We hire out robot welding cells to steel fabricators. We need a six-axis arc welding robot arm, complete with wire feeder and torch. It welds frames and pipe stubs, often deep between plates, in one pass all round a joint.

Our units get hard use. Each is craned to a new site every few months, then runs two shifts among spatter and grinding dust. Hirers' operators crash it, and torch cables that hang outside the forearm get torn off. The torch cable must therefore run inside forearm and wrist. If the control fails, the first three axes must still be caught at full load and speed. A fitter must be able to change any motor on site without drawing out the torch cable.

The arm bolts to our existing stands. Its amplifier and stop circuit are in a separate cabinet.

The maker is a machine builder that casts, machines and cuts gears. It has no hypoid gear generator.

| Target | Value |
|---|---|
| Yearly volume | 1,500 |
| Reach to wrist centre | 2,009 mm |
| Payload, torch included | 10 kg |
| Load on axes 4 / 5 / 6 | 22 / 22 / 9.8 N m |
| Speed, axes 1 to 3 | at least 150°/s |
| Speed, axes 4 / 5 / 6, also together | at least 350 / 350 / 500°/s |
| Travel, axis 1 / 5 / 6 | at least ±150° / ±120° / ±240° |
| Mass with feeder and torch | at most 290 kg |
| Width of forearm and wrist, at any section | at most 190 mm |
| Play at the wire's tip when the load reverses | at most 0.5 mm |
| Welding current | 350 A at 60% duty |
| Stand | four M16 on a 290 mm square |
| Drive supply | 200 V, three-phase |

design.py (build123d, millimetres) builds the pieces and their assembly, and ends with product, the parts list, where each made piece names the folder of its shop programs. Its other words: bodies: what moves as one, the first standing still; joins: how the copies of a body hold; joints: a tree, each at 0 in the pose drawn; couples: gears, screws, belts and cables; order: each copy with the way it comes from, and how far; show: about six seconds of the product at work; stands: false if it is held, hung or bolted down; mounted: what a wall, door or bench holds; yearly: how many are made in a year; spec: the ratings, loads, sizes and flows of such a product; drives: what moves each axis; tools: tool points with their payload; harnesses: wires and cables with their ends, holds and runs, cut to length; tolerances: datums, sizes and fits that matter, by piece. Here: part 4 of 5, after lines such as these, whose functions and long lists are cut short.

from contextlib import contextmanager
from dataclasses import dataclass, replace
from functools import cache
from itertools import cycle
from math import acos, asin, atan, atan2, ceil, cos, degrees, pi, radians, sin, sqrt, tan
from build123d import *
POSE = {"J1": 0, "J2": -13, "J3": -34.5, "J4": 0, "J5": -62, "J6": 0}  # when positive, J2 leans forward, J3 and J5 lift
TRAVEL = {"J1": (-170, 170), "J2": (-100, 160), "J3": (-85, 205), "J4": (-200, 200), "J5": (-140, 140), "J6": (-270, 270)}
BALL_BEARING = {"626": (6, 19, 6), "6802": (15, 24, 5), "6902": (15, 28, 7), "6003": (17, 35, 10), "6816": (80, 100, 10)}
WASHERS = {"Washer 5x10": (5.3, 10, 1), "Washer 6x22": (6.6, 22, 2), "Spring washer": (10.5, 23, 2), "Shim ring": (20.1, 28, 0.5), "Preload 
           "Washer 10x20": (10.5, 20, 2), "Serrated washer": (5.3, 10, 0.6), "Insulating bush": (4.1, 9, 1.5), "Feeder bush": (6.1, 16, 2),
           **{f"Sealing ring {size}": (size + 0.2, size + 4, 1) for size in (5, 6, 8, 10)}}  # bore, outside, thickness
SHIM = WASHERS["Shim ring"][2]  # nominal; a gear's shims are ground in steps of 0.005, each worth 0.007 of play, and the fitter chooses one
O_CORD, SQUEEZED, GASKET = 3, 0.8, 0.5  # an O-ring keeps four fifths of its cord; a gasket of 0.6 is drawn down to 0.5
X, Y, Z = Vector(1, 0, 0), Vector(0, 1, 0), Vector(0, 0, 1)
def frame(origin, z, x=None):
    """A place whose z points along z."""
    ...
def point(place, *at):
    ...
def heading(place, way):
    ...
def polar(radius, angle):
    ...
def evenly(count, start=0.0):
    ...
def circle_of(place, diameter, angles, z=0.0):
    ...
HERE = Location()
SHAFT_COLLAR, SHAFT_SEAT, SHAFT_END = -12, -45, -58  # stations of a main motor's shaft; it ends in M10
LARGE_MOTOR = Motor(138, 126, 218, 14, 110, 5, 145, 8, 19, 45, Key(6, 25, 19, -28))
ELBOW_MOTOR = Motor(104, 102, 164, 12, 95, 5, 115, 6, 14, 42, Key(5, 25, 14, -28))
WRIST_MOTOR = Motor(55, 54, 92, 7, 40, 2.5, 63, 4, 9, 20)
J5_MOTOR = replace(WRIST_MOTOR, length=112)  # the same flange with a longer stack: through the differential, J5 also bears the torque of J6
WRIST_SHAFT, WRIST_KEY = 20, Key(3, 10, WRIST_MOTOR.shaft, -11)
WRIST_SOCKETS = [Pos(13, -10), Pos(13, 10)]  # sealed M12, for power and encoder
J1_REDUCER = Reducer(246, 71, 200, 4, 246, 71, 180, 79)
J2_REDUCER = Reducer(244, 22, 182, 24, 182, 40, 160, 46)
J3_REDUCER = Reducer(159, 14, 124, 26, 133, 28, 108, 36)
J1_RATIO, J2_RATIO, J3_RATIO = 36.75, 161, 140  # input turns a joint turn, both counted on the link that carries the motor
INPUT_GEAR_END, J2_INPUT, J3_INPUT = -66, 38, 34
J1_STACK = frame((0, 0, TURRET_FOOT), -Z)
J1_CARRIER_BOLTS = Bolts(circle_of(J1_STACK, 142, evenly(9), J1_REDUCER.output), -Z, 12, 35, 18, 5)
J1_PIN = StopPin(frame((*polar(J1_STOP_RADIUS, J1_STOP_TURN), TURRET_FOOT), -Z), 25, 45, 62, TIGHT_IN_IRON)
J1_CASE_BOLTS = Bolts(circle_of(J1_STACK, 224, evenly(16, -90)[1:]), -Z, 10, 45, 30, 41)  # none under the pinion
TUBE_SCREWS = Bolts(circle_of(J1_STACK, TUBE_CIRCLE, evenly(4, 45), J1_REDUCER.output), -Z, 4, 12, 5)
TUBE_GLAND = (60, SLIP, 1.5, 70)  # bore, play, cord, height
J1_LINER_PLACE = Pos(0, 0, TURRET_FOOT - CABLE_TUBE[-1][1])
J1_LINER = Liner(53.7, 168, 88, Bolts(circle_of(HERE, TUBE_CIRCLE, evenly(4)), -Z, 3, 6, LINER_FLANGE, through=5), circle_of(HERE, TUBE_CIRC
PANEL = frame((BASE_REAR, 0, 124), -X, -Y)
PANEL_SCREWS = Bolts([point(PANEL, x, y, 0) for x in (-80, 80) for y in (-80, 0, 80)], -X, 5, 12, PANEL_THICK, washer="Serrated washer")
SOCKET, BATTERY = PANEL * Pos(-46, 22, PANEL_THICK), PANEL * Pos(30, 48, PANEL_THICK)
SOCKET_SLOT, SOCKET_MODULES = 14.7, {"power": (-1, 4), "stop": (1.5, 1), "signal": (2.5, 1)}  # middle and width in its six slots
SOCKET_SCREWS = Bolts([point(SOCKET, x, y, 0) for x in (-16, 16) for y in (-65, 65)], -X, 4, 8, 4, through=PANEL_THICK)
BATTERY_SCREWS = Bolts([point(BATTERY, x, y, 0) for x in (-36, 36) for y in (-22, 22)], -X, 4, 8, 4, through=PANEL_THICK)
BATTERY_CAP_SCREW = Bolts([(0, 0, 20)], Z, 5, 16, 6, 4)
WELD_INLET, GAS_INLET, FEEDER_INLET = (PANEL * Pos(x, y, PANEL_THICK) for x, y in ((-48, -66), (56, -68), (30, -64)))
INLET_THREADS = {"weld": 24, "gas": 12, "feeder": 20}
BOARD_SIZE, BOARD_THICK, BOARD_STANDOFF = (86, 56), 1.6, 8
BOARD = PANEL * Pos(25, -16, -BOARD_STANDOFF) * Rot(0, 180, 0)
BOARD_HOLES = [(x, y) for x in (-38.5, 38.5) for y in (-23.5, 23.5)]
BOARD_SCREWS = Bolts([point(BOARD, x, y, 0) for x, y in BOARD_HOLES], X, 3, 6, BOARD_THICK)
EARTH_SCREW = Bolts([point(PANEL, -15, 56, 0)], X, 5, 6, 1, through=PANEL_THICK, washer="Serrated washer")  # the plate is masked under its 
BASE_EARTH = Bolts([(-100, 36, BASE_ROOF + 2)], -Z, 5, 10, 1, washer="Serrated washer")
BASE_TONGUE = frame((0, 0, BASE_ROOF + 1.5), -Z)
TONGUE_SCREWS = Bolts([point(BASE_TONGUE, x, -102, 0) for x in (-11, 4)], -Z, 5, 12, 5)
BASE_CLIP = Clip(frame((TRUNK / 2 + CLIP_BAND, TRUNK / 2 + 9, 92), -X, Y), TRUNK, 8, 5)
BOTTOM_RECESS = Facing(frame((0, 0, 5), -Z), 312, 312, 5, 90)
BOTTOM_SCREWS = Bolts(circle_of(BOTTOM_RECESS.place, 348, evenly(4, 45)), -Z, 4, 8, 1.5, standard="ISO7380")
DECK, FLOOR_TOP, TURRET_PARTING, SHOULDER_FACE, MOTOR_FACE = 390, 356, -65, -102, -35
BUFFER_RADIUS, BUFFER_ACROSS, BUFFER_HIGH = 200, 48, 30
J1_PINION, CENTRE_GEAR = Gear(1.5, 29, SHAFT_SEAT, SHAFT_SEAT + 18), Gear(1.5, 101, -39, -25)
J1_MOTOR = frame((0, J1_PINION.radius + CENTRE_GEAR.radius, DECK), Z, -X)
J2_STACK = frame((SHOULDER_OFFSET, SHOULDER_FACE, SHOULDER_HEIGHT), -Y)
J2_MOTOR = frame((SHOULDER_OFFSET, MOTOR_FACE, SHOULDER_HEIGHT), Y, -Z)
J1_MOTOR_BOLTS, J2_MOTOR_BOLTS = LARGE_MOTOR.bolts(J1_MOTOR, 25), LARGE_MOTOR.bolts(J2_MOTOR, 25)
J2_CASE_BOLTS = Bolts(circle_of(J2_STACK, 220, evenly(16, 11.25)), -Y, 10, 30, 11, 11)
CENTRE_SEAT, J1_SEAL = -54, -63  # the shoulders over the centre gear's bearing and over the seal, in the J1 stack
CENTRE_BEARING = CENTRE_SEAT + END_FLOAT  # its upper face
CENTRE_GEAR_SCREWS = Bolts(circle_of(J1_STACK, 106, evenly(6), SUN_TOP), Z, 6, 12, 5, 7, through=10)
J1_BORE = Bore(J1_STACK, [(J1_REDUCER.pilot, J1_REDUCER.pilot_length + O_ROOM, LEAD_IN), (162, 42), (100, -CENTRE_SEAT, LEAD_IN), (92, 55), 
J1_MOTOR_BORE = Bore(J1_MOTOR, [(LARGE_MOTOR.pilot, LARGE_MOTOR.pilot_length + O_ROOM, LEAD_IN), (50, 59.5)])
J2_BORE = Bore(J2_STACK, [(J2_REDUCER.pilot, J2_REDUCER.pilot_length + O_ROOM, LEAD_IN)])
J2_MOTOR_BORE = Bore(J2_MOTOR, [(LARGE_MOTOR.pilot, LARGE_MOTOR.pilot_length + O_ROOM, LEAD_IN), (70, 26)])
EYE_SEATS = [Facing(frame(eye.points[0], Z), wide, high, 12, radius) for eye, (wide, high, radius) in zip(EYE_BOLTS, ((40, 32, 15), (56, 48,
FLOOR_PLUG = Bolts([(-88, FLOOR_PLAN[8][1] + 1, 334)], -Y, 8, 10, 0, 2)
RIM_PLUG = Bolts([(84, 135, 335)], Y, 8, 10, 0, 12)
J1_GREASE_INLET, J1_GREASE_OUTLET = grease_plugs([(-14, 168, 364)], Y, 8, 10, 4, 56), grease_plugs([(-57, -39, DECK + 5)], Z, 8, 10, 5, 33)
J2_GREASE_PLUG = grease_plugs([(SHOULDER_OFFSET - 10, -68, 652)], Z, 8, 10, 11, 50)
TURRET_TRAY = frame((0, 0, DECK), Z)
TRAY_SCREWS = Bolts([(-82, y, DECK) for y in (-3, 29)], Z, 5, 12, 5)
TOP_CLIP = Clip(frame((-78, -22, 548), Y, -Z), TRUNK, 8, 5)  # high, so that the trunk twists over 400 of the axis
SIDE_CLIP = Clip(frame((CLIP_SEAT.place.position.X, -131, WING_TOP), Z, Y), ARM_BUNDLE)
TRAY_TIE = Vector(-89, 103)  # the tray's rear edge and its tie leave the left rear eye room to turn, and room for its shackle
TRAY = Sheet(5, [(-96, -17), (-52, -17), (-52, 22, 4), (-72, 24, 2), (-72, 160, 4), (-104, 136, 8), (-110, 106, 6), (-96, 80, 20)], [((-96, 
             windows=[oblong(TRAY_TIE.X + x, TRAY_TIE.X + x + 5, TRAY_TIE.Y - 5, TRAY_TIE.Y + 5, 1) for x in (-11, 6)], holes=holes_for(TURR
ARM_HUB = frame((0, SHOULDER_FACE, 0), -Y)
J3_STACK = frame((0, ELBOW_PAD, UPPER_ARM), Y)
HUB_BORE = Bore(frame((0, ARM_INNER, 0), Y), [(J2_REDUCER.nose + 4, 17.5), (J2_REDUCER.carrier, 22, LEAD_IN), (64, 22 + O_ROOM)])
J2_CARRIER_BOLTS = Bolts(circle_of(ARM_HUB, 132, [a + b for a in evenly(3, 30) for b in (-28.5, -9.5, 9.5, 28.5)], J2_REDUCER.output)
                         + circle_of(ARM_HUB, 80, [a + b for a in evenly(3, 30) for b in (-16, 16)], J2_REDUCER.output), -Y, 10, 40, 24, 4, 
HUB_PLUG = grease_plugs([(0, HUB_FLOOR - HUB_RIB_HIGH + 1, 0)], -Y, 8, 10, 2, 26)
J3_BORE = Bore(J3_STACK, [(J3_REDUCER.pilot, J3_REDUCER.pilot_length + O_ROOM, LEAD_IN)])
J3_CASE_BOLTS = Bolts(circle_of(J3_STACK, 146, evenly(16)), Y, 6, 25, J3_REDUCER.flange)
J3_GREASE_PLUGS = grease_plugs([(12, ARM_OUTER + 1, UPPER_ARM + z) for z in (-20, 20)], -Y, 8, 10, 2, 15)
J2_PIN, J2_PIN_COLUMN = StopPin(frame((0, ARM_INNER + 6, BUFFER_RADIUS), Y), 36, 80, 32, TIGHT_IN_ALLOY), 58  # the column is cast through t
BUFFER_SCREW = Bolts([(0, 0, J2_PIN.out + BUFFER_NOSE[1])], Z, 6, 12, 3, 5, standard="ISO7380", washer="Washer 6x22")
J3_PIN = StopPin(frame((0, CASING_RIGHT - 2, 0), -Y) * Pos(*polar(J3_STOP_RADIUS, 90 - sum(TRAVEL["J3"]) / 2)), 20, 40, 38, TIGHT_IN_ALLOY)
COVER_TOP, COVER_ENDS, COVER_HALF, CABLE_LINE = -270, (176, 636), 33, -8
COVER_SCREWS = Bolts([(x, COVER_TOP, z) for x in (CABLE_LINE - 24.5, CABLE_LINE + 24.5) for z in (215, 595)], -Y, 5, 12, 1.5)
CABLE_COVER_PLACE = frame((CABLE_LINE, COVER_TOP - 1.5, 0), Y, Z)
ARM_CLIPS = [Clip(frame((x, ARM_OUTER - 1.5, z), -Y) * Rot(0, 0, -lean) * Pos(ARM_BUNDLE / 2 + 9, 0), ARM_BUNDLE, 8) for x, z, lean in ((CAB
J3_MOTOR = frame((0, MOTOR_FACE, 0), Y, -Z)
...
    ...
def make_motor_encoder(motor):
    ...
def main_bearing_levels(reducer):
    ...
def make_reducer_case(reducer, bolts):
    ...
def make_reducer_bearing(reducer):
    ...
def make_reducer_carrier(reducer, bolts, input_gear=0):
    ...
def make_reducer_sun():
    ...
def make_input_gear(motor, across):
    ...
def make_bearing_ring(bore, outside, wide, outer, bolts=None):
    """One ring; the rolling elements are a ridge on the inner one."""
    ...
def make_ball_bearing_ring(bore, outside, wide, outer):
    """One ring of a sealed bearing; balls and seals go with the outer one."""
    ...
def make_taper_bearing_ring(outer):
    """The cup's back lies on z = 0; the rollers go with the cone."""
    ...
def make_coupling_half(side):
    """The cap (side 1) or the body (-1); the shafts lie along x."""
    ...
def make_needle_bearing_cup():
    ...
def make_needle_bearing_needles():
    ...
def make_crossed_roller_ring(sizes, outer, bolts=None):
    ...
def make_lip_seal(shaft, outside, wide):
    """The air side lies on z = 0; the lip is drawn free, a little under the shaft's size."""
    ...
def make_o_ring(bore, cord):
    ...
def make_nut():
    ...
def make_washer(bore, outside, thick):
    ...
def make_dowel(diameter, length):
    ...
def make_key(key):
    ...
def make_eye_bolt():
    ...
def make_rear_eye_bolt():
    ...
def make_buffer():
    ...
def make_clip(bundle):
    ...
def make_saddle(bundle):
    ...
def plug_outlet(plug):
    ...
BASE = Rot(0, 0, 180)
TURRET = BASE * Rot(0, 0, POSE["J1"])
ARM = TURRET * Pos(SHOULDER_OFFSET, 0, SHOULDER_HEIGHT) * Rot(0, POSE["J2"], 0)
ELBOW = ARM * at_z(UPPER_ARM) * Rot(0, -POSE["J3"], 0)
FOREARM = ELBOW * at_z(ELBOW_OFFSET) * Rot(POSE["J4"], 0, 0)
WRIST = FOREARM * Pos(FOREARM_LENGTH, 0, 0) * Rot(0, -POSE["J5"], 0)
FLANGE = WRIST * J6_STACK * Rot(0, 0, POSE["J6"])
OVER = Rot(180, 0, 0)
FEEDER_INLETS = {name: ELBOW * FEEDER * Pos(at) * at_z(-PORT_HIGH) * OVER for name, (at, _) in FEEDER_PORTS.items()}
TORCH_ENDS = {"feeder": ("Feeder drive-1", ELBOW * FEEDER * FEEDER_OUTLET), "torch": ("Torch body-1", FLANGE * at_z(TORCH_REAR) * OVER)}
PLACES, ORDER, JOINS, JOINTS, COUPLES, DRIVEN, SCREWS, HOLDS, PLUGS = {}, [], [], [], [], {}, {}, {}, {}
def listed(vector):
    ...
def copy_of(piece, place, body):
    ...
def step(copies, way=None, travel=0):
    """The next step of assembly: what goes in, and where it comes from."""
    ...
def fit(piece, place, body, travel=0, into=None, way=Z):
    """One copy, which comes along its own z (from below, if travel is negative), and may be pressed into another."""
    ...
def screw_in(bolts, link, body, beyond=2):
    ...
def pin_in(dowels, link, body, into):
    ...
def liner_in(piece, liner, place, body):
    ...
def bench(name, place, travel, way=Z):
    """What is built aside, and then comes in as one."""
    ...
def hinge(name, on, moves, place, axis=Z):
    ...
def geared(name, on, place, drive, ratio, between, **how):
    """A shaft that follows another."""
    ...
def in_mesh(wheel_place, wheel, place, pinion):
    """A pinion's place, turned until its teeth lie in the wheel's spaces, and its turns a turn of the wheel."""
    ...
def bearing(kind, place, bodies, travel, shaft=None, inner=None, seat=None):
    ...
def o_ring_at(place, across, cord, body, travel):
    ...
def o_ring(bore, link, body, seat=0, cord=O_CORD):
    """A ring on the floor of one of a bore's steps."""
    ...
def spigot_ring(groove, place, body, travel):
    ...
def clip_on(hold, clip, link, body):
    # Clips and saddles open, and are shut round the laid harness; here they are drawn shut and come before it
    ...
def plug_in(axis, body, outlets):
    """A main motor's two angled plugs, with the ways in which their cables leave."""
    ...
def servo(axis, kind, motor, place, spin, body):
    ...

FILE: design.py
def main_servo(axis, kind, motor, place, spin, body, gear):
    """A motor of the first three axes, with its cap, and its gear on key and nut."""
    with bench(f"{axis} motor", place, 90):
        servo(axis, kind, motor, place, spin, body)
        fit(f"{kind} encoder cap", place * at_z(motor.length), body, 60)
        screw_in(motor.cap_screws, place, body)
        fit(f"Key {motor.key.wide}x{motor.key.length}", spin * motor.key.place, f"{axis} rotor", 12)
        name = fit(gear, spin, f"{axis} rotor", -55)
        fit("Spring washer", spin * at_z(SHAFT_SEAT - 2), f"{axis} rotor", -30)
        fit("Shaft nut", spin * at_z(SHAFT_SEAT - 2) * OVER, f"{axis} rotor", 30)
    return name


def cycloidal(axis, reducer, place, case_body, carrier_place, carrier_body):
    seal = place * at_z(reducer.nose_end) * OVER
    return [copy_of(f"{axis} reducer carrier", carrier_place, carrier_body), copy_of(f"{axis} reducer case", place, case_body), copy_of(f"{axis} reducer seal", seal, case_body),
            *[copy_of(f"{axis} reducer main bearing", place * at_z(level), case_body) for level in main_bearing_levels(reducer)]]


def wrist_servo(axis, place, spin, body, pinion):
    """A motor of the last three axes. Its pinion goes on warm, without force; it slides into mesh and into its outboard bearing, and out again for service."""
    with bench(f"{axis} motor", place, 55):
        servo(axis, *(("J5", J5_MOTOR) if axis == "J5" else ("Wrist", WRIST_MOTOR)), place, spin, body)
        fit("Key 3x10", spin * WRIST_KEY.place, f"{axis} rotor", 8)
        name = fit(pinion, spin, f"{axis} rotor", -25, DRIVEN[axis]["by"][1])
    return name


def build_j1():
    stack, motor = TURRET * J1_STACK, TURRET * J1_MOTOR
    fit("Base", BASE, "base")
    with bench("turret", BASE, 60):
        turret = fit("Turret", TURRET, "turret")
        fit("Seal 60x80x8", stack * at_z(J1_SEAL), "turret", 75, turret)
        o_ring(J1_BORE, TURRET, "turret")
        with bench("J1 reducer", stack, 80):
            sun, carrier, *_ = step([copy_of("J1 reducer sun", stack, "centre gear"), *cycloidal("J1", J1_REDUCER, stack, "turret", BASE * J1_STACK, "base")])
            centre = fit("Centre gear", stack, "centre gear", -30)
            screw_in(CENTRE_GEAR_SCREWS, TURRET, "centre gear")
            bearing("Bearing 6816", stack * at_z(CENTRE_BEARING), ("turret", "centre gear"), -15)  # it goes on warm, down to the gear's shoulder
            with bench("cable tube", stack, 160):
                fit("Cable tube", stack, "base")
                spigot_ring(TUBE_GLAND, stack, "base", -140)
            screw_in(TUBE_SCREWS, BASE, "base")
            liner_in("J1 liner", J1_LINER, BASE * J1_LINER_PLACE, "base")
        screw_in(J1_CASE_BOLTS, TURRET, "turret")
        fit("J1 stop pin", TURRET * J1_PIN.place, "turret", J1_PIN.socket + 5, turret)
    screw_in(J1_CARRIER_BOLTS, BASE, "base")
    o_ring(J1_MOTOR_BORE, TURRET, "turret")
    spin, ratio = in_mesh(stack, CENTRE_GEAR, motor, J1_PINION)
    pinion = main_servo("J1", "Large", LARGE_MOTOR, motor, spin, "turret", "J1 pinion")
    for bolts in (J1_MOTOR_BOLTS, J1_GREASE_INLET, J1_GREASE_OUTLET, J2_GREASE_PLUG, FLOOR_PLUG, RIM_PLUG):
        screw_in(bolts, TURRET, "turret")
    fit("Eye bolt", TURRET * EYE_SEATS[0].place, "turret", 25)
    for seat in EYE_SEATS[1:]:  # their slings pull along the thread, and their rings may end at any angle
        fit("Rear eye bolt", TURRET * seat.place * Rot(0, 0, 90), "turret", 25)
    hinge("J1", "base", "turret", stack * at_z(35), -Z)
    geared("centre gear", "turret", stack * at_z(CENTRE_BEARING + 5), "J1", J1_RATIO, [sun, carrier], unit=True)
    geared("J1 rotor", "turret", motor, "centre gear", ratio, [pinion, centre])


def build_j2():
    stack, motor = TURRET * J2_STACK, TURRET * J2_MOTOR
    o_ring(J2_BORE, TURRET, "turret")
    carrier, *_ = step(cycloidal("J2", J2_REDUCER, stack, "turret", ARM * ARM_HUB, "upper arm"), heading(stack, Z), 40)
    screw_in(J2_CASE_BOLTS, TURRET, "turret")
    with bench("upper arm", ARM, -60, Y):
        fit("J2 stop pin", ARM * J2_PIN.place, "upper arm", J2_PIN.socket + 5, fit("Upper arm", ARM, "upper arm"))
        fit("Buffer", ARM * J2_PIN.place, "upper arm", BUFFER_HIGH)
        screw_in(BUFFER_SCREW, ARM * J2_PIN.place, "upper arm")
        o_ring(HUB_BORE, ARM, "upper arm", -1)
    for bolts in (J2_CARRIER_BOLTS, HUB_PLUG, J3_GREASE_PLUGS):
        screw_in(bolts, ARM, "upper arm")
    o_ring(J2_MOTOR_BORE, TURRET, "turret")
    gear = main_servo("J2", "Large", LARGE_MOTOR, motor, motor, "turret", "J2 reducer input gear")
    screw_in(J2_MOTOR_BOLTS, TURRET, "turret")
    hinge("J2", "turret", "upper arm", stack, -Z)
    geared("J2 rotor", "turret", motor, "J2", J2_RATIO, [gear, carrier], unit=True)


def build_j3():
    stack, motor = ARM * J3_STACK, ELBOW * J3_MOTOR
    o_ring(J3_BORE, ARM, "upper arm")
    carrier, *_ = step(cycloidal("J3", J3_REDUCER, stack, "upper arm", ELBOW * ELBOW_HUB, "elbow"), heading(stack, Z), 40)
    screw_in(J3_CASE_BOLTS, ARM, "upper arm")
    with bench("elbow casing", ELBOW, 40, Y):
        fit("Elbow casing", ELBOW, "elbow")
        o_ring(J3_GLAND, ELBOW, "elbow")
        fit("J3 stop pin", ELBOW * J3_PIN.place, "elbow", J3_PIN.socket + 5, "Elbow casing-1")
    screw_in(J3_CARRIER_BOLTS, ELBOW, "elbow")
    o_ring(J3_MOTOR_BORE, ELBOW, "elbow")
    gear = main_servo("J3", "Elbow", ELBOW_MOTOR, motor, motor, "elbow", "J3 reducer input gear")
    for bolts in (J3_MOTOR_BOLTS, *J4_GREASE_PLUGS):
        screw_in(bolts, ELBOW, "elbow")
    hinge("J3", "upper arm", "elbow", stack, -Z)
    geared("J3 rotor", "elbow", motor, "J3", -J3_RATIO, [gear, carrier], unit=True)

def build_j4():
    stack, spindle, shaft, motor = ELBOW * J4_STACK, FOREARM * FOREARM_STACK, ELBOW * J4_SHAFT, ELBOW * J4_MOTOR
    bearing("J4 bearing", stack * at_z(J4_BEARING[2]), ("elbow", "forearm"), -30)
    o_ring_at(stack * at_z(-SQUEEZED * J4_CORD / 2), J4_BEARING[1] + 2 * J4_CORD, J4_CORD, "elbow", -10)
    with bench("J4 front cover", stack, -20):
        cover = fit("J4 front cover", stack, "elbow")
        fit("Seal 110x130x12", stack * at_z(-24), "elbow", 30, cover)
    screw_in(J4_OUTER_BOLTS, ELBOW, "elbow")
    fit("J4 spindle", spindle, "forearm", -180)
    fit("J4 shim", spindle, "forearm", 135)
    ring = fit("J4 ring gear", spindle, "forearm", 135)
    screw_in(J4_GEAR_BOLTS.within(J4_STACK), spindle, "forearm")
    for at in J4_DOWELS:
        fit("Dowel 5x12", ELBOW * Pos(at) * at_z(-5), "elbow", -15, "Elbow casing-1")
    bearing("Bearing 626", motor * at_z(outboard(J4_MOTOR_PINION)), ("elbow", "J4 rotor"), 45, seat="Elbow casing-1")
    fit("J4 gasket", shaft * at_z(-0.05), "elbow", -15)
    with bench("J4 cartridge", shaft, -120):
        pinion = fit("J4 pinion", shaft, "J4 pinion")
        bearing("Bearing 6003", shaft * at_z(J4_TOP_BEARING), ("elbow", "J4 pinion"), 40, shaft=pinion)
        fit("Key 5x20", shaft * J4_KEY.place, "J4 pinion", 12)
        wheel = fit("J4 wheel", shaft, "J4 pinion", -40)
        bearing("Bearing 6902", shaft * at_z(-7), ("elbow", "J4 pinion"), -12, shaft=pinion)
        fit("J4 motor plate", shaft, "elbow", -15)
    screw_in(J4_PLATE_SCREWS, ELBOW, "elbow")  # the mesh is now tried, in sight through the barrel's open rear
    o_ring(J4_PLATE_BORES[1], shaft, "elbow")
    spin, ratio = in_mesh(shaft, J4_WHEEL, motor, J4_MOTOR_PINION)
    first = wrist_servo("J4", motor, spin, "elbow", "J4 motor pinion")
    screw_in(J4_MOTOR_BOLTS, ELBOW, "elbow")
    with bench("forearm", spindle, -30):  # its face is laid with flange sealant, round the bolts that come from the grease room
        fit("Forearm root", FOREARM * ROOT_PLACE, "forearm")
        fit("Guide ring", FOREARM * frame((ROOT_END, 0, 0), X), "forearm", 15)
        with bench("forearm shell", FOREARM, 20, X):
            fit("Forearm", FOREARM, "forearm")
            for hold, (bundle, place), way in zip(("forearm", "J5 fork", "conduit"), SADDLES.items(), (Vector(-80, 23, 27), Vector(0, -1, 0.2), Vector(110, -100, 5))):
                saddle = fit(f"Saddle {bundle}", FOREARM * place, "forearm", 180, way=way.normalized())
                HOLDS[hold] = {"by": saddle, "at": listed(point(FOREARM * place, 0, 0, SADDLE_HIGH[bundle])), "along": listed(heading(FOREARM, X))}
            screw_in(SADDLE_SCREWS, FOREARM, "forearm")
        screw_in(ROOT_BOLTS, FOREARM, "forearm")
    screw_in(J4_INNER_BOLTS.within(J4_STACK), spindle, "forearm")
    with bench("J4 rear cover", stack, 25):
        cover = fit("J4 rear cover", stack, "elbow")
        fit("Seal 70x90x10", stack * at_z(J4_REAR + 5) * OVER, "elbow", 20, cover)
        spigot_ring(J4_REAR_GLAND, stack, "elbow", -8)
    screw_in(J4_REAR_SCREWS, ELBOW, "elbow")
    liner_in("J4 liner", J4_LINER, ELBOW * J4_LINER_PLACE, "elbow")
    clip_on("casing", CASING_CLIP, ELBOW, "elbow")
    hinge("J4", "elbow", "forearm", stack * at_z(7), -Z)
    geared("J4 pinion", "elbow", shaft, "J4", J4_RING.ratio, [pinion, ring])
    geared("J4 rotor", "elbow", motor, "J4 pinion", ratio, [first, wheel])


CROSS_TURN = (POSE["J5"] + 180 / MITRE.teeth * (1 + MITRE.teeth / 2)) % (360 / MITRE.teeth)  # a tooth of one mitre gear lies in a space of the other
SHAFT_TURN = {"J5": Rot(0, 0, POSE["J5"] * J5_RING.ratio), "J6": Rot(0, 0, -CROSS_TURN * J6_RING.ratio)}


def build_wrist_drive(axis, sockets):
    drive, body = FOREARM * DRIVES[axis], f"{axis} drive shaft"
    motor = drive * DRIVE_MOTOR * Rot(0, 0, sockets)
    pin_in(DRIVE_DOWELS, drive, "forearm", "Forearm-1")
    with bench(f"{axis} drive", drive, -95, X):
        pin_in(LID_DOWEL, drive, "forearm", fit("Wrist gear case", drive, "forearm"))
        with bench(f"{axis} wheel", drive, -30):
            wheel = fit("Wrist wheel", drive * SHAFT_TURN[axis], body)
            for level, travel in zip(WHEEL_BEARINGS, (10, -22)):
                bearing("Bearing 6802", drive * at_z(level), ("forearm", body), travel, shaft=wheel)
        with bench(f"{axis} lid", drive, -25):  # on flange sealant
            lid = fit("Wrist gear lid", drive, "forearm")
            bearing("Bearing 626", motor * at_z(outboard(WRIST_MOTOR_PINION)), ("forearm", f"{axis} rotor"), 12, seat=lid)
        screw_in(LID_SCREWS, drive, "forearm")
        o_ring(CASE_BORES[0], drive, "forearm")
        spin, ratio = in_mesh(drive * SHAFT_TURN[axis], WRIST_WHEEL, motor, WRIST_MOTOR_PINION)
        pinion = wrist_servo(axis, motor, spin, "forearm", "Wrist motor pinion")
        screw_in(DRIVE_MOTOR_BOLTS, drive, "forearm")
        screw_in(CASE_PLUG, drive, "forearm")
    screw_in(DRIVE_BOLTS, drive, "forearm")
    return f"{axis} rotor", "forearm", motor, body, ratio, [pinion, wheel]


def coupling_place(axis, station):
    """Its cap lies on the flat that faces the side window most."""
    spin = FOREARM * HEAD * LINES[axis] * SHAFT_TURN[axis]
    flats = [spin * frame((0, 0, station), Vector(*polar(1, angle)), Z) for angle in evenly(6, 30)]
    return min(flats, key=lambda flat: heading(flat, Z).dot(heading(FOREARM, Y)))


def build_wrist_drives(pinions):
    """Both drives go in by the side window after the wrist, and leave by it for service: their ends are laid into the couplings' open bodies."""
    bodies, front = [f"{axis} drive shaft" for axis in ("J5", "J6", "J6")], PINION_TAIL[2] + COUPLING_GAP / 2
    places = [coupling_place("J5", front), coupling_place("J6", front), coupling_place("J6", J6_SHAFT[1] + COUPLING_GAP / 2)]
    halves = [fit("Coupling body", place, body, 40, way=X) for place, body in zip(places[:2], bodies)]
    rotors = [build_wrist_drive("J5", 90), build_wrist_drive("J6", 0)]
    halves.append(fit("Coupling body", places[2], bodies[2], -20, way=X))
    shaft, = step([copy_of("J6 drive shaft", FOREARM * HEAD * J6_LINE * SHAFT_TURN["J6"] * at_z(J6_SHAFT[0]), bodies[2])], heading(places[2], Z), 30)
    wheels = [between[1] for *_, between in rotors]
    for place, body, half, ends in zip(places, bodies, halves, ((pinions[0], wheels[0]), (pinions[1], shaft), (shaft, wheels[1]))):
        cap = fit("Coupling cap", place, body, 30)
        JOINS.extend([part, end, "clamp"] for part in (half, cap) for end in ends)
        screw_in(COUPLING_SCREWS, place, body)
    return rotors


def build_j6_output():
    stack = WRIST * J6_STACK
    with bench("J6 output", stack, 45):
        housing = fit("J6 bearing housing", stack, "wrist")
        bearing("J6 bearing", stack * at_z(J6_BEARING[2]), ("wrist", "flange"), -20)
        fit("Seal 65x75x8", stack * at_z(91) * OVER, "wrist", -15, housing)
        fit("J6 clamp ring", stack, "wrist", -15)
        fit("Hollow flange", FLANGE, "flange", 55)
        fit("Mitre shim", FLANGE, "flange", -15)
        ring = fit("Mitre ring gear", FLANGE, "flange", -20)
        screw_in(MITRE_SCREWS, FLANGE, "flange")
        fit("Seal 50x58x4", FLANGE * at_z(SEAL_FLOOR) * OVER, "flange", 15, ring)
    screw_in(J6_HOUSING_SCREWS, stack, "wrist")
    hinge("J6", "wrist", "flange", stack * at_z(J6_BEARING[2] + 4))
    return ring


def build_wrist():
    head, turning, cross = FOREARM * HEAD, WRIST * J5_STACK, FOREARM * HEAD * Rot(0, 0, CROSS_TURN)
    pin_in(HEAD_DOWELS, head, "forearm", "Forearm-1")
    with bench("wrist head", FOREARM, 40, X):
        gearbox = fit("Wrist gearbox", head, "forearm")
        fit("Seal 55x72x8", head * at_z(HEAD_INNER), "forearm", 60, gearbox)
        bearing("J5 bearing", head * at_z(J5_BEARING[2]), ("forearm", "wrist"), 50, inner=turning * at_z(J5_BEARING[2]))
        screw_in(J5_OUTER_BOLTS, head, "forearm")
        fit("J5 hub", turning, "wrist", -60)
        fit("J5 shim", turning, "wrist", 40)  # each shim is chosen from the gauged heights of its seat and its gear
        rings = [fit("J5 ring gear", turning, "wrist", 40)]
        screw_in(J5_INNER_BOLTS, turning, "wrist")
        pinions = []
        for axis, line in LINES.items():
            body, spin = f"{axis} drive shaft", head * line * SHAFT_TURN[axis]
            cup, _ = step([copy_of(f"Needle bearing {part}", head * line * at_z(PINION_BEARINGS[0]), "forearm") for part in ("cup", "needles")], heading(head * line, Z), 75)
            JOINS.append([cup, gearbox, "press"])
            with bench(f"{axis} pinion", head * line, 100):
                pinions.append(fit("Wrist pinion", spin, body))
                bearing("Bearing 6802", head * line * at_z(PINION_BEARINGS[1]), ("forearm", body), 45, shaft=pinions[-1])
            fit("Seal 15x24x7", head * line * at_z(NECK) * OVER, "forearm", -40, gearbox)
        with bench("cross shaft", head, 75):
            shaft = fit("Cross shaft", cross, "cross shaft")
            bearing("Taper bearing", turning * at_z(CUP_SEATS[1]), ("wrist", "cross shaft"), -60, shaft=shaft)
        bearing("Taper bearing", turning * at_z(CUP_SEATS[0]) * OVER, ("wrist", "cross shaft"), 30)
        fit("Shim ring", head * at_z(CONE_BACKS[0] - SHIM), "cross shaft", -15)
        fit("Key 5x10", cross * MITRE_KEY.place, "cross shaft", 6)
        mitre = fit("Mitre pinion", cross, "cross shaft", -15, shaft)
        fit("Preload shim", head * at_z(MITRE_FRONT), "cross shaft", -10)
        screw_in(CROSS_SCREW, head, "cross shaft")
        fit("J6 shim", cross, "cross shaft", 20)
        rings.append(fit("J6 ring gear", cross * J6_RING_PLACE, "cross shaft", -20))
        screw_in(J6_RING_BOLTS, cross, "cross shaft")
        fit("Gearbox gasket", head * at_z(-0.05), "forearm", 15)
        fit("Gearbox cover", head, "forearm", 15)
        screw_in(HEAD_COVER_SCREWS, head, "forearm")
        screw_in(HEAD_PLUGS, head, "forearm")
    for at in HEAD_BOLTS.points:
        screw_in(replace(HEAD_BOLTS, points=[at]), head, "forearm")
    rotors = build_wrist_drives(pinions)
    with bench("wrist housing", turning, -30):
        housing = fit("Wrist housing", turning, "wrist")
        fit("Seal sleeve", WRIST * J6_STACK, "wrist", 45, housing)
        for bore in HOUSING_BORES:
            o_ring(bore, turning, "wrist", cord=WRIST_CORD)
    screw_in(HOUSING_SCREWS, turning, "wrist")
    screw_in(HOUSING_PLUG, turning, "wrist")
    hinge("J5", "forearm", "wrist", head * at_z(J5_BEARING[2] + 7))
    mitre_ring = build_j6_output()
    # J5 and J6 form a differential: the cross shaft rides on the wrist, so the J6 motor turns with J5 too. A couple names one driver only
    geared("cross shaft", "wrist", head * at_z(CUP_SEATS[1] + 4), "J6", -1, [mitre, mitre_ring])
    for (axis, line), drive, sense, pinion, ring in zip(LINES.items(), ("J5", "cross shaft"), (1, -1), pinions, rings):
        geared(f"{axis} drive shaft", "forearm", head * line * at_z(PINION_BEARINGS[0]), drive, sense * J5_RING.ratio, [pinion, ring])
    for rotor in rotors:
        geared(*rotor)


def build_welding_set():
    """Returns a screw of the mount. The torch cable is drawn through after it, and is joined to the torch in front of the mount."""
    with bench("feeder", ELBOW, -40, X):
        step([copy_of(f"Feeder {part}", ELBOW * FEEDER, "elbow") for part in ("drive", "hood", "window")])
        screw_in(HOOD_SCREWS, ELBOW * FEEDER, "elbow")
        fit("Feeder insulator", ELBOW * FEEDER_PAD_PLACE, "elbow", -15)
        fit("Feeder bracket", ELBOW * FEEDER_BRACKET_PLACE, "elbow", -15)
        screw_in(FEEDER_SCREWS, ELBOW, "elbow")
        fit("Power pin", TORCH_ENDS["feeder"][1], "elbow", 20)
    screw_in(BRACKET_BOLTS, ELBOW, "elbow")
    fit("Feeder plug", FEEDER_INLETS["control"], "elbow", 12)
    fit("Wear ring", FLANGE, "flange", 35)
    fit("Torch insulator", FLANGE, "flange", 15)
    fit("Dowel 4x12", FLANGE * Pos(TOOL_DOWEL), "flange", 12)
    with bench("torch mount", FLANGE, 15):
        pin_in(TORCH_DOWEL, FLANGE, "flange", fit("Torch mount", FLANGE, "flange"))
    screws = screw_in(TOOL_SCREWS, FLANGE, "flange")
    parts = {"Torch body": FLANGE, "Torch ring": FLANGE, "Torch neck": FLANGE, "Torch nozzle": FLANGE * NOZZLE, "Contact tip": FLANGE * NOZZLE}
    with bench("torch", FLANGE, 70):
        step([copy_of(piece, place, "flange") for piece, place in parts.items()])
        fit("Power pin", TORCH_ENDS["torch"][1], "flange", 20)
    for place in TORCH_SET_SCREWS:
        fit("Set screw M6x12", FLANGE * place, "flange", 18)
    return screws[-1]


def build_harness_holds():
    """Returns the base's earth screw, and the last clip's screw."""
    earth, = screw_in(BASE_EARTH, BASE, "base")
    fit("Harness tongue", BASE * BASE_TONGUE, "base", 20)
    screw_in(TONGUE_SCREWS, BASE, "base")
    clip_on("base", BASE_CLIP, BASE, "base")
    fit("Cable tray", TURRET * TURRET_TRAY, "turret", 20)
    screw_in(TRAY_SCREWS, TURRET, "turret")
    for axis, body, outlets in (("J1", "turret", (-100, -125)), ("J2", "turret", (20, -5)), ("J3", "elbow", (195, 215))):
        plug_in(axis, body, outlets)
    for hold, clip, link, body in (("turret top", TOP_CLIP, TURRET, "turret"), ("turret side", SIDE_CLIP, TURRET, "turret"), ("arm low", ARM_CLIPS[0], ARM, "upper arm"),
                                   ("arm high", ARM_CLIPS[1], ARM, "upper arm"), ("elbow", ELBOW_CLIP, ELBOW, "elbow")):
        last = clip_on(hold, clip, link, body)
    return earth, last


def build_connector_plate():
    """The plate is wired 120 behind the base: every lead has that slack, the frame's earth the most. Returns its earth screw."""
    with bench("connector plate", BASE * PANEL, 120):
        fit("Connector plate", BASE * PANEL, "base")
        fit("Robot socket", BASE * SOCKET, "base", 20)
        cells = [copy_of("Backup cell", BASE * BATTERY * Pos(x, y, -5) * (HERE if x * y > 0 else OVER) * at_z(-25), "base") for x, y, _ in square(28, 0)]
        fit("Battery case", BASE * BATTERY, "base", 45)
        step(cells, heading(BASE * BATTERY, Z), 55)
        fit("Battery cap", BASE * BATTERY, "base", 10)
        screw_in(BATTERY_CAP_SCREW, BASE * BATTERY, "base")
        for kind, place in zip(INLET_THREADS, (WELD_INLET, GAS_INLET, FEEDER_INLET)):
            fit(f"{kind.title()} inlet", BASE * place, "base", 20)
            fit(f"{kind.title()} inlet nut", BASE * place, "base", -16)
        for bolts in (SOCKET_SCREWS, BATTERY_SCREWS, EARTH_SCREW):
            screws = screw_in(bolts, BASE, "base")
        step([copy_of("Standoff", BASE * BOARD * Pos(x, y, -BOARD_STANDOFF), "base") for x, y in BOARD_HOLES], heading(BASE * BOARD, Z), 8)
        fit("Encoder board", BASE * BOARD, "base", 40)
        screw_in(BOARD_SCREWS, BASE, "base")
    screw_in(PANEL_SCREWS, BASE, "base")
    return screws[0]


def build_covers():
    for piece, link, place, body, travel, screws in (("Cable cover", ARM, CABLE_COVER_PLACE, "upper arm", -40, COVER_SCREWS), ("Motor guard", ELBOW, GUARD_PLACE, "elbow", -140, GUARD_SCREWS),
                                                     ("Side cover", FOREARM, SIDE_COVER_PLACE, "forearm", 30, SIDE_SCREWS), ("Forearm hatch", FOREARM, HATCH_PLACE, "forearm", 15, HATCH_SCREWS),
                                                     ("Cable guard", FOREARM, CABLE_GUARD_PLACE, "forearm", 30, CABLE_GUARD_SCREWS),
                                                     ("Bottom cover", BASE, BOTTOM_RECESS.place, "base", 15, BOTTOM_SCREWS)):
        fit(piece, link * place, body, travel)
        screw_in(screws, link, body, abs(travel))
    screw_in(BLANKING_SCREWS, FOREARM, "forearm")


build_j1()
build_j2()
build_j3()
build_j4()
build_wrist()
MOUNT_SCREW = build_welding_set()
FRAME_EARTH, LAST_CLIP_SCREW = build_harness_holds()
PLATE_EARTH = build_connector_plate()
build_covers()


# ---------------------------------------------------------------- wiring
# The cabinet, with servo amplifier, contactors and the two-channel stop circuit, is left out. Its cable ends at the robot socket.
#   200 V three-phase, from the six-axis amplifier: J1 and J2 11 A (AWG14), J3 6 A (AWG18), J5 3 A, J4 and J6 2 A (AWG20); three times that for seconds
#   90 V DC, from the amplifier's brake outputs, which drop with the stop circuit: 0.3 A to each spring brake, in its motor's plug
#   5 V, 0.9 A, from the servo card: through fuse F1 of the encoder board and headers J1 to J6 to the encoders, each on a screened cable with its data pair
#   6 V, from the four cells: through fuse F2 and diode D1 to the same cables; it keeps the counts while the power is off
#   24 V, from the stop circuit: through feeder and torch cable to the torch's collision sensor, whose contact opens in a crash
#   Welding current (350 A at 60% duty, 270 A rms), shielding gas, and the feeder's 40 V motor, valve and tacho come from the welding set through their own inlets
# Each encoder screen has a drain wire on pin 1 at both ends. The board's screen plane is earthed through its four standoffs, and goes on to the robot socket.
AXES = list(TRAVEL)
ENCODER_SUPPLY = ["SCREEN", "+5V", "0V", "VBAT", "0V"]
CORE_COLOURS = ["white", "red", "black", "pink", "grey", "green", "yellow", "brown", "blue", "violet", "orange"]
WELD_AMPS, WELD_STRANDS, TORCH_STRANDS = 270, 5, 4
MOTOR_WIRE = dict(zip(AXES, [("AWG14 PTFE", 11)] * 2 + [("AWG18 PTFE", 6)] + [("AWG20", amps) for amps in (2, 3, 2)]))  # size, amps
# A motor plug's earth contact mates first and is bonded to the frame: it is the third of an M23 5+PE, and the last of an M-coded M12 (IEC 61076-2-111)
M23_PINS, M12_PINS = ["U", "V", "PE", "BRAKE+", "BRAKE-", "W"], ["U", "V", "W", "BRAKE+", "BRAKE-", "PE"]
FEEDER_POWER_NETS = [("FEED+", 2), ("FEED-", 2), ("SENSE", 0.01)]  # the motor starts on 6 A; the sense lead stands at up to 113 V
FEEDER_SIGNAL_NETS = [("VALVE+", 0.3), ("VALVE-", 0.3), ("TACHO+", 0.05), ("TACHO", 0.01), ("TACHO-", 0.05)]


def data_pair(axis):
    return [f"{axis}_DATA_P", f"{axis}_DATA_N"]


SIGNAL_NETS = ["+5V_IN", "0V", *[net for axis in AXES for net in data_pair(axis)], "SCREEN"]
SENSOR_NETS = [("CRASH+", 0.02), ("CRASH-", 0.02)]  # an opening contact, on pins 1 and 2 of the feeder's four-pole M8 (IEC 60947-5-2)


def way_points(link, *points):
    return [listed(point(link, at)) for at in points]


def end_at(copy, by, place, **more):
    """A plug or terminal that leaves its copy along the place's z."""
    return {"on": copy, "by": by, "at": listed(place.position), "out": listed(heading(place, Z)), "row": listed(heading(place, X)), **more}


def insert_end(module, count, columns, pitch):
    """Crimp contacts in a module of the robot socket."""
    place, rows = BASE * SOCKET * Pos(0, SOCKET_MODULES[module][0] * SOCKET_SLOT, -10) * OVER, ceil(count / columns)
    pins = {str(k + 1): listed(point(place, (k % columns - (columns - 1) / 2) * pitch, (k // columns - (rows - 1) / 2) * pitch, 0)) for k in range(count)}
    return end_at("Robot socket-1", "ferrule", place, pins=pins, amps=16 if module == "power" else 4)


def weld_terminal(copy, place, count, circle):
    """A welding terminal, with a clamp for each strand."""
    return end_at(copy, "screw", place, pins={str(pin): listed(at) for pin, at in enumerate(circle_of(place, circle, evenly(count)), 1)})


def power_pin_end(copy, seat, pin):
    """The strands stand round the liner, with the sensor's two contacts between them."""
    place = seat * at_z(POWER_PIN[3])
    spots = circle_of(place, 13, evenly(TORCH_STRANDS)) + circle_of(place, 19, (39, 51))
    return end_at(copy, "mould", place, drawn=pin, amps=350, pins={str(k): listed(at) for k, at in enumerate(spots, 1)})


def weld_strands(start, end, count):
    return [["WELD", f"{start}.{pin}", f"{end}.{pin}", "16 mm2 silicone black", WELD_AMPS / count] for pin in range(1, count + 1)]


def earth_lug(screw, bolts, out):
    """It lies under the serrated washer, on bare metal."""
    return end_at(screw, "ring M5", BASE * frame(bolts.points[0], out, bolts.way))


def motor_ends(axis):
    (body, _), encoder, place, motor = (DRIVEN[axis][key] for key in ("by", "encoder", "place", "motor"))
    if axis in PLUGS:
        ends = [end_at(on, by, plug_place * plug_outlet(plug), drawn=copy) for on, by, (copy, plug_place, plug) in zip((body, encoder), ("M23 6", "M12 8"), PLUGS[axis])]
    else:
        ends = [end_at(encoder, by, place * socket * at_z(motor.length + motor.cap)) for by, socket in zip(("M12 power 6", "M12 8"), WRIST_SOCKETS)]
    return dict(zip((f"{axis} power", f"{axis} encoder"), ends))


def breakout(link, at, along):
    return {"at": listed(point(link, at)), "along": listed(heading(link, Vector(along).normalized()))}


def motor_wires(k, axis):
    gauge, amps = MOTOR_WIRE[axis]
    plug = M23_PINS if axis in PLUGS else M12_PINS
    leads = [("U", gauge, "red", amps), ("V", gauge, "white", amps), ("W", gauge, "black", amps), ("PE", gauge, "green-yellow", 0), ("BRAKE+", "AWG22", "yellow", 0.3), ("BRAKE-", "AWG22", "blue", 0.3)]
    return [[net if net == "PE" else f"{axis}_{net}", f"socket.{6 * k + pin}", f"{axis} power.{plug.index(net) + 1}", f"{size} flex 600 V {colour}", load] for pin, (net, size, colour, load) in enumerate(leads, 1)]


def cored(kind, start, end, nets, first=1):
    return {"kind": kind, "from": start, "to": end, "cores": [[net, str(pin), str(pin), colour, amps] for pin, ((net, amps), colour) in enumerate(zip(nets, cycle(CORE_COLOURS)), first)]}


def covered(cover, *via):
    return {"via": list(via), "cover": cover}

def tails(fork, axis, power, encoder, *points):
    """The last runs to a motor's two plugs."""
    return [covered("sleeve", fork, power, *points, f"{axis} power"), [fork, encoder, *points, f"{axis} encoder"]]


PANEL_INSIDE = {name: BASE * place * at_z(-14) * OVER for name, place in zip(INLET_THREADS, (WELD_INLET, GAS_INLET, FEEDER_INLET))}
GAS_HOSE = {"kind": "black braided silicone hose 6x4, 180 C", "d": 6}
CONDUIT_HOLD = {"conduit": HOLDS.pop("conduit")}
ARM_HARNESS = {
    "name": "Arm", "after": LAST_CLIP_SCREW,
    "ends": {"socket": insert_end("power", 38, 5, 6.5), "stop": insert_end("stop", len(SENSOR_NETS), 2, 5), "sensor": end_at("Feeder drive-1", "M8 4", FEEDER_INLETS["sensor"]),
             "earth": earth_lug(PLATE_EARTH, EARTH_SCREW, -Z), "frame earth": earth_lug(FRAME_EARTH, BASE_EARTH, -X),
             "weld in": weld_terminal("Weld inlet-1", PANEL_INSIDE["weld"], WELD_STRANDS, 15), "weld out": weld_terminal("Feeder drive-1", FEEDER_INLETS["weld"], WELD_STRANDS, 15),
             "gas in": end_at("Gas inlet-1", "fitting", PANEL_INSIDE["gas"]), "gas out": end_at("Feeder drive-1", "fitting", FEEDER_INLETS["gas"]),
             "feeder in": end_at("Feeder inlet-1", "solder", PANEL_INSIDE["feeder"], pitch=2),
             "feeder out": end_at("Feeder drive-1", "M23 8", FEEDER_INLETS["control"] * at_z(FEEDER_PLUG[2]), drawn="Feeder plug-1", amps=8),
             **{f"{axis} header": {"board": "Encoder board-1", "ref": axis, "keyed": "axis number on plug and board"} for axis in AXES},
             **{name: end for axis in AXES for name, end in motor_ends(axis).items()}},
    "holds": {**HOLDS, "tray": {"tie": "Cable tray-1", **breakout(TURRET, TRAY_TIE + Z * (DECK + TRAY.thick + 8), Y)},
              "board fork": breakout(BASE, (-62, -40, 96), (1, -0.6, -0.2)), "J1 fork": breakout(TURRET, (-128, 112, 500), Z), "J2 fork": breakout(TURRET, (40, 186, 408), X),
              "feeder fork": breakout(ELBOW, (10, 96, 70), (-1, 0.3, 0)), "elbow fork": breakout(ELBOW, (140, 22, -20), -Z), "J3 fork": breakout(ELBOW, (96, 70, -100), (-1, 1, 0))},
    "runs": [covered("ties", "socket", 370, *way_points(BASE, (-95, 75, 105), (-40, 95, 45), (5, 50, 24)), "base"), ["stop", 390, *way_points(BASE, (-95, 80, 150), (-40, 115, 60), (10, 55, 24)), "base"],
             ["socket", 85, "earth"], ["socket", 340, *way_points(BASE, (-90, 50, 130), (-40, 75, 170), (-100, 80, 200)), "frame earth"],
             covered("ties", "weld in", 325, *way_points(BASE, (-95, 25, 40), (-55, -60, 22), (0, -55, 20)), "base"), ["gas in", 335, *way_points(BASE, (-80, -95, 40), (20, -85, 20)), "base"],
             ["feeder in", 330, *way_points(BASE, (-80, -75, 55), (15, -85, 32)), "base"],
             *[[f"{axis} header", 105, "board fork"] for axis in AXES], covered("ties", "board fork", 260, *way_points(BASE, (-10, -85, 80), (55, -60, 45), (35, -10, 30)), "base"),
             ["base", 520, *way_points(BASE, (0, 0, 240), (0, 0, 400), (0, 0, 490)), "turret top"],  # loose and greased in the liner, so that each cable twists by itself
             covered("sleeve", "turret top", 260, *way_points(TURRET, (-135, 12, 520), (-105, 35, 430)), "tray"),
             covered("sleeve", "tray", 165, *way_points(TURRET, (-112, 156, 430)), "J1 fork"), *tails("J1 fork", "J1", 50, 115),
             covered("sleeve", "tray", 195, *way_points(TURRET, (-66, 174, 405)), "J2 fork"), *tails("J2 fork", "J2", 80, 90),
             covered("sleeve", "turret top", 420, *way_points(TURRET, (-150, -20, 520), (-165, -85, 400), (-125, -148, 362)), "turret side"),
             covered("grey sleeve", "turret side", 580, *way_points(TURRET, (0, -172, 372), (50, -225, 412), (145, -272, 435), (215, -275, 495), (185, -266, 585)), "arm low"),
             covered("sleeve", "arm low", 595, *way_points(ARM, *[(CABLE_LINE, COVER_TOP + 17, z) for z in COVER_ENDS]), "arm high"),
             covered("grey sleeve 33", "arm high", 490, *way_points(ELBOW, (55, -275, 30), (90, -315, 90), (145, -305, 125), (172, -240, 125), (160, -140, 85)), "elbow"),
             covered("sleeve", "elbow", 100, "elbow fork"), *tails("elbow fork", "J4", 160, 176, *way_points(ELBOW, (130, 44, -120))),
             covered("sleeve", "elbow fork", 115, "J3 fork"), *tails("J3 fork", "J3", 65, 100),
             covered("sleeve", "elbow", 195, *way_points(ELBOW, (115, 30, 55), (60, 55, 64)), "feeder fork"),
             ["feeder fork", 100, "weld out"], ["feeder fork", 140, *way_points(ELBOW, (-60, 120, 55)), "sensor"], ["feeder fork", 215, *way_points(ELBOW, (-55, 72, 55), (-95, 85, 12)), "feeder out"], covered("sleeve", "feeder fork", 235, *way_points(ELBOW, (-130, 120, 62)), "gas out"),
             covered("sleeve", "elbow", 165, *way_points(ELBOW, (110, 20, 60), (64, 36, 64)), "casing"),
             covered("sleeve", "casing", 575, *way_points(ELBOW, (8, 26, 197), (45, 0, 232), (340, -13, 236)), "forearm"),
             *tails("forearm", "J6", 90, 82), covered("sleeve", "forearm", 160, "J5 fork"), *tails("J5 fork", "J5", 80, 84)],
    "wires": [*[wire for k, axis in enumerate(AXES) for wire in motor_wires(k, axis)], ["PE", "socket.37", "earth.1", "AWG14 green-yellow"], ["PE", "socket.38", "frame earth.1", "AWG14 green-yellow"],
              *weld_strands("weld in", "weld out", WELD_STRANDS)],
    "cables": [*[cored("7x0.14 screened robot cable", f"{axis} header", f"{axis} encoder", zip(ENCODER_SUPPLY + data_pair(axis), (0, 0.15, 0.15, 0.01, 0.01, 0.02, 0.02))) for axis in AXES],
               cored("3x0.5 robot cable, 300 V", "feeder in", "feeder out", FEEDER_POWER_NETS),
               cored("5x0.14 screened robot cable", "feeder in", "feeder out", FEEDER_SIGNAL_NETS, len(FEEDER_POWER_NETS) + 1),
               cored("2x0.25 robot cable", "stop", "sensor", SENSOR_NETS), {**GAS_HOSE, "from": "gas in", "to": "gas out"}]}
PANEL_HARNESSES = [
    {"name": "Signal", "after": "Encoder board-1", "ends": {"socket": insert_end("signal", len(SIGNAL_NETS), 5, 3.5), "board": {"board": "Encoder board-1", "ref": "J7"}},
     "runs": [["socket", 195, *way_points(BASE, (-90, 10, 150)), "board"]],
     "cables": [cored("15x0.25 screened cable, in pairs", "socket", "board", [(net, 0.02 if "DATA" in net else 0 if net == "SCREEN" else 0.9) for net in SIGNAL_NETS])]},
    {"name": "Battery", "after": "Encoder board-1", "ends": {"case": end_at("Battery case-1", "lead", BASE * BATTERY * at_z(-36) * OVER), "board": {"board": "Encoder board-1", "ref": "J8"}},
     "runs": [covered("twisted", "case", 80, "board")], "wires": [["BAT", "case.1", "board.1", "AWG24 red", 0.01], ["0V", "case.2", "board.2", "AWG24 black", 0.01]]}]
# The torch cable is a hose pack: four fine-stranded welding leads, the gas hose and the sensor's pair lie loose round the wire's liner, so each bends and twists by itself.
# J4 and J6 together twist it 420 degrees a metre at most. Its soft conduit is clamped only at the rear end; the front end lies free in the wear ring.
TORCH_CABLE = {
    "name": "Torch cable", "after": MOUNT_SCREW,
    "ends": {name: power_pin_end(copy, place, f"Power pin-{k}") for k, (name, (copy, place)) in enumerate(TORCH_ENDS.items(), 1)},
    "holds": CONDUIT_HOLD,
    "runs": [["feeder", 430, "conduit"],
             covered("sleeve 38", "conduit", 690, *way_points(FOREARM, (630, 0, -20), (800, 0, 22), (950, 0, 70)), "torch")],
    "wires": weld_strands("feeder", "torch", TORCH_STRANDS),
    "cables": [{"kind": "wire liner hose 4.5x2, coiled steel in a nylon jacket", "d": 4.5, "from": "feeder", "to": "torch"},
               {"kind": "black silicone hose 4.5x3, 180 C", "d": 4.5, "from": "feeder", "to": "torch"},
               cored("2x0.25 robot cable", "feeder", "torch", SENSOR_NETS, TORCH_STRANDS + 1)]}
HARNESSES = [*PANEL_HARNESSES, ARM_HARNESS, TORCH_CABLE]


def placed(piece, shape):
    return [place * shape for place in PLACES[piece]]


if __name__ == "__main__":
    assembly = Compound(children=[
        *placed("Base", make_base()),  # Base
        *placed("Turret", make_turret()),  # Turret
        *placed("Seal 60x80x8", make_lip_seal(60, 80, 8)),  # Seal 60x80x8
        *placed("Bearing 6816 outer ring", make_bearing_ring(*BALL_BEARING["6816"], True)),  # Bearing 6816 outer ring
        *placed("Bearing 6816 inner ring", make_bearing_ring(*BALL_BEARING["6816"], False)),  # Bearing 6816 inner ring
        *placed("O-ring 194x3", make_o_ring(194, 3)),  # O-ring 194x3
        *placed("J1 reducer sun", make_reducer_sun()),  # J1 reducer sun
        *placed("J1 reducer carrier", make_reducer_carrier(J1_REDUCER, [J1_CARRIER_BOLTS.within(J1_STACK), TUBE_SCREWS.within(J1_STACK)])),  # J1 reducer carrier
        *placed("J1 reducer case", make_reducer_case(J1_REDUCER, J1_CASE_BOLTS.within(J1_STACK))),  # J1 reducer case
        *placed("J1 reducer seal", make_lip_seal(J1_REDUCER.carrier, J1_REDUCER.carrier + 12, 7)),  # J1 reducer seal
        *placed("J1 reducer main bearing", make_reducer_bearing(J1_REDUCER)),  # J1 reducer main bearing
        *placed("Centre gear", make_centre_gear()),  # Centre gear
        *placed("Cable tube", make_cable_tube()),  # Cable tube
        *placed("O-ring 57x1.5", make_o_ring(57, 1.5)),  # O-ring 57x1.5
        *placed("J1 liner", make_j1_liner()),  # J1 liner
        *placed("J4 liner", make_j4_liner()),  # J4 liner
        *placed("J1 stop pin", make_j1_stop_pin()),  # J1 stop pin
        *placed("J2 stop pin", make_j2_stop_pin()),  # J2 stop pin
        *placed("J3 stop pin", make_j3_stop_pin()),  # J3 stop pin
        *placed("O-ring 104x3", make_o_ring(104, 3)),  # O-ring 104x3
        *placed("Large motor frame", make_motor_frame(LARGE_MOTOR)),  # Large motor frame
        *placed("Large motor winding", make_motor_winding(LARGE_MOTOR)),  # Large motor winding
        *placed("Large motor brake", make_motor_brake(LARGE_MOTOR)),  # Large motor brake
        *placed("Large motor encoder", make_motor_encoder(LARGE_MOTOR)),  # Large motor encoder
        *placed("Large motor rotor", make_motor_rotor(LARGE_MOTOR)),  # Large motor rotor
        *placed("Large encoder cap", make_large_encoder_cap()),  # Large encoder cap
        *placed("Key 6x25", make_key(LARGE_MOTOR.key)),  # Key 6x25
        *placed("J1 pinion", make_j1_pinion()),  # J1 pinion
        *placed("Spring washer", make_washer(*WASHERS["Spring washer"])),  # Spring washer
        *placed("Shaft nut", make_nut()),  # Shaft nut
        *placed("Sealing ring 8", make_washer(*WASHERS["Sealing ring 8"])),  # Sealing ring 8
        *placed("Eye bolt", make_eye_bolt()),  # Eye bolt
        *placed("Rear eye bolt", make_rear_eye_bolt()),  # Rear eye bolt
        *placed("O-ring 176x3", make_o_ring(176, 3)),  # O-ring 176x3
        *placed("J2 reducer carrier", make_reducer_carrier(J2_REDUCER, [J2_CARRIER_BOLTS.within(ARM_HUB)], J2_INPUT)),  # J2 reducer carrier
        *placed("J2 reducer case", make_reducer_case(J2_REDUCER, J2_CASE_BOLTS.within(J2_STACK))),  # J2 reducer case
        *placed("J2 reducer seal", make_lip_seal(J2_REDUCER.carrier, J2_REDUCER.carrier + 12, 7)),  # J2 reducer seal
        *placed("J2 reducer main bearing", make_reducer_bearing(J2_REDUCER)),  # J2 reducer main bearing
        *placed("Upper arm", make_upper_arm()),  # Upper arm
        *placed("O-ring 58x3", make_o_ring(58, 3)),  # O-ring 58x3
        *placed("Buffer", make_buffer()),  # Buffer
        *placed("Washer 10x20", make_washer(*WASHERS["Washer 10x20"])),  # Washer 10x20
        *placed("J2 reducer input gear", make_input_gear(LARGE_MOTOR, J2_INPUT)),  # J2 reducer input gear
        *placed("O-ring 118x3", make_o_ring(118, 3)),  # O-ring 118x3
        *placed("J3 reducer carrier", make_reducer_carrier(J3_REDUCER, [J3_CARRIER_BOLTS.within(ELBOW_HUB)], J3_INPUT)),  # J3 reducer carrier
        *placed("J3 reducer case", make_reducer_case(J3_REDUCER, J3_CASE_BOLTS.within(J3_STACK))),  # J3 reducer case
        *placed("J3 reducer seal", make_lip_seal(J3_REDUCER.carrier, J3_REDUCER.carrier + 12, 7)),  # J3 reducer seal
        *placed("J3 reducer main bearing", make_reducer_bearing(J3_REDUCER)),  # J3 reducer main bearing
        *placed("Elbow casing", make_elbow_casing()),  # Elbow casing
        *placed("O-ring 100x3", make_o_ring(100, 3)),  # O-ring 100x3
        *placed("O-ring 89x3", make_o_ring(89, 3)),  # O-ring 89x3
        *placed("Elbow motor frame", make_motor_frame(ELBOW_MOTOR)),  # Elbow motor frame
        *placed("Elbow motor winding", make_motor_winding(ELBOW_MOTOR)),  # Elbow motor winding
        *placed("Elbow motor brake", make_motor_brake(ELBOW_MOTOR)),  # Elbow motor brake
        *placed("Elbow motor encoder", make_motor_encoder(ELBOW_MOTOR)),  # Elbow motor encoder
        *placed("Elbow motor rotor", make_motor_rotor(ELBOW_MOTOR)),  # Elbow motor rotor
        *placed("Elbow encoder cap", make_elbow_encoder_cap()),  # Elbow encoder cap
        *placed("Key 5x25", make_key(ELBOW_MOTOR.key)),  # Key 5x25
        *placed("J3 reducer input gear", make_input_gear(ELBOW_MOTOR, J3_INPUT)),  # J3 reducer input gear
        *placed("Sealing ring 10", make_washer(*WASHERS["Sealing ring 10"])),  # Sealing ring 10
        *placed("Sealing ring 6", make_washer(*WASHERS["Sealing ring 6"])),  # Sealing ring 6
        *placed("J4 bearing outer ring", make_crossed_roller_ring(J4_BEARING, True, J4_OUTER_BOLTS.within(J4_STACK))),  # J4 bearing outer ring
        *placed("J4 bearing inner ring", make_crossed_roller_ring(J4_BEARING, False, J4_RING_HOLES.within(J4_STACK))),  # J4 bearing inner ring
        *placed("O-ring 165x2", make_o_ring(165, 2)),  # O-ring 165x2
        *placed("J4 front cover", make_j4_front_cover()),  # J4 front cover
        *placed("Seal 110x130x12", make_lip_seal(110, 130, 12)),  # Seal 110x130x12
        *placed("J4 spindle", make_j4_spindle()),  # J4 spindle
        *placed("J4 shim", make_j4_shim()),  # J4 shim
        *placed("J4 ring gear", make_j4_ring_gear()),  # J4 ring gear
        *placed("Dowel 5x12", make_dowel(5, 12)),  # Dowel 5x12
        *placed("J4 gasket", make_j4_gasket()),  # J4 gasket
        *placed("J4 pinion", make_j4_pinion()),  # J4 pinion
        *placed("Bearing 6003 outer ring", make_ball_bearing_ring(*BALL_BEARING["6003"], True)),  # Bearing 6003 outer ring
        *placed("Bearing 6003 inner ring", make_ball_bearing_ring(*BALL_BEARING["6003"], False)),  # Bearing 6003 inner ring
        *placed("Key 5x20", make_key(J4_KEY)),  # Key 5x20
        *placed("J4 wheel", make_j4_wheel()),  # J4 wheel
        *placed("Bearing 6902 outer ring", make_ball_bearing_ring(*BALL_BEARING["6902"], True)),  # Bearing 6902 outer ring
        *placed("Bearing 6902 inner ring", make_ball_bearing_ring(*BALL_BEARING["6902"], False)),  # Bearing 6902 inner ring
        *placed("J4 motor plate", make_j4_motor_plate()),  # J4 motor plate
        *placed("O-ring 34x3", make_o_ring(34, 3)),  # O-ring 34x3
        *placed("Wrist motor frame", make_motor_frame(WRIST_MOTOR)),  # Wrist motor frame
        *placed("Wrist motor winding", make_motor_winding(WRIST_MOTOR)),  # Wrist motor winding
        *placed("Wrist motor brake", make_motor_brake(WRIST_MOTOR)),  # Wrist motor brake
        *placed("Wrist motor encoder", make_motor_encoder(WRIST_MOTOR)),  # Wrist motor encoder
        *placed("Wrist motor rotor", make_motor_rotor(WRIST_MOTOR)),  # Wrist motor rotor
        *placed("J5 motor frame", make_motor_frame(J5_MOTOR)),  # J5 motor frame
        *placed("J5 motor winding", make_motor_winding(J5_MOTOR)),  # J5 motor winding
        *placed("J5 motor brake", make_motor_brake(J5_MOTOR)),  # J5 motor brake
        *placed("J5 motor encoder", make_motor_encoder(J5_MOTOR)),  # J5 motor encoder
        *placed("J5 motor rotor", make_motor_rotor(J5_MOTOR)),  # J5 motor rotor
        *placed("Key 3x10", make_key(WRIST_KEY)),  # Key 3x10
        *placed("J4 motor pinion", make_j4_motor_pinion()),  # J4 motor pinion
        *placed("Bearing 626 outer ring", make_ball_bearing_ring(*BALL_BEARING["626"], True)),  # Bearing 626 outer ring
        *placed("Bearing 626 inner ring", make_ball_bearing_ring(*BALL_BEARING["626"], False)),  # Bearing 626 inner ring
        *placed("Forearm root", make_forearm_root()),  # Forearm root
        *placed("Guide ring", make_guide_ring()),  # Guide ring
        *placed("Forearm", make_forearm()),  # Forearm
        *placed("Saddle 14", make_saddle(14)),  # Saddle 14
        *placed("Saddle 10", make_saddle(10)),  # Saddle 10
        *placed("Saddle 40", make_saddle(CONDUIT)),  # Saddle 40
        *placed("J4 rear cover", make_j4_rear_cover()),  # J4 rear cover
        *placed("Seal 70x90x10", make_lip_seal(70, 90, 10)),  # Seal 70x90x10
        *placed("O-ring 160x2", make_o_ring(160, 2)),  # O-ring 160x2
        *placed("Clip 14", make_clip(14)),  # Clip 14
        *placed("Washer 5x10", make_washer(*WASHERS["Washer 5x10"])),  # Washer 5x10
        *placed("Dowel 4x10", make_dowel(4, 10)),  # Dowel 4x10
        *placed("Wrist gear case", make_wrist_gear_case()),  # Wrist gear case
        *placed("Wrist wheel", make_wrist_wheel()),  # Wrist wheel
        *placed("Bearing 6802 outer ring", make_ball_bearing_ring(*BALL_BEARING["6802"], True)),  # Bearing 6802 outer ring
        *placed("Bearing 6802 inner ring", make_ball_bearing_ring(*BALL_BEARING["6802"], False)),  # Bearing 6802 inner ring
        *placed("Wrist motor pinion", make_wrist_motor_pinion()),  # Wrist motor pinion
        *placed("Wrist gear lid", make_wrist_gear_lid()),  # Wrist gear lid
        *placed("Sealing ring 5", make_washer(*WASHERS["Sealing ring 5"])),  # Sealing ring 5
        *placed("Coupling body", make_coupling_half(-1)),  # Coupling body
        *placed("Coupling cap", make_coupling_half(1)),  # Coupling cap
        *placed("Dowel 6x16", make_dowel(6, 16)),  # Dowel 6x16
        *placed("Wrist gearbox", make_wrist_gearbox()),  # Wrist gearbox
        *placed("Seal 55x72x8", make_lip_seal(55, 72, 8)),  # Seal 55x72x8
        *placed("J5 bearing outer ring", make_crossed_roller_ring(J5_BEARING, True, J5_OUTER_BOLTS)),  # J5 bearing outer ring
        *placed("J5 bearing inner ring", make_crossed_roller_ring(J5_BEARING, False, J5_INNER_BOLTS)),  # J5 bearing inner ring
        *placed("J5 hub", make_j5_hub()),  # J5 hub
        *placed("J5 shim", make_j5_shim()),  # J5 shim
        *placed("J5 ring gear", make_j5_ring_gear()),  # J5 ring gear
        *placed("Needle bearing cup", make_needle_bearing_cup()),  # Needle bearing cup
        *placed("Needle bearing needles", make_needle_bearing_needles()),  # Needle bearing needles
        *placed("Wrist pinion", make_wrist_pinion()),  # Wrist pinion
        *placed("Seal 15x24x7", make_lip_seal(15, 24, 7)),  # Seal 15x24x7
        *placed("J6 drive shaft", make_j6_drive_shaft()),  # J6 drive shaft
        *placed("Cross shaft", make_cross_shaft()),  # Cross shaft
        *placed("Taper bearing outer ring", make_taper_bearing_ring(True)),  # Taper bearing outer ring
        *placed("Taper bearing inner ring", make_taper_bearing_ring(False)),  # Taper bearing inner ring
        *placed("Shim ring", make_washer(*WASHERS["Shim ring"])),  # Shim ring
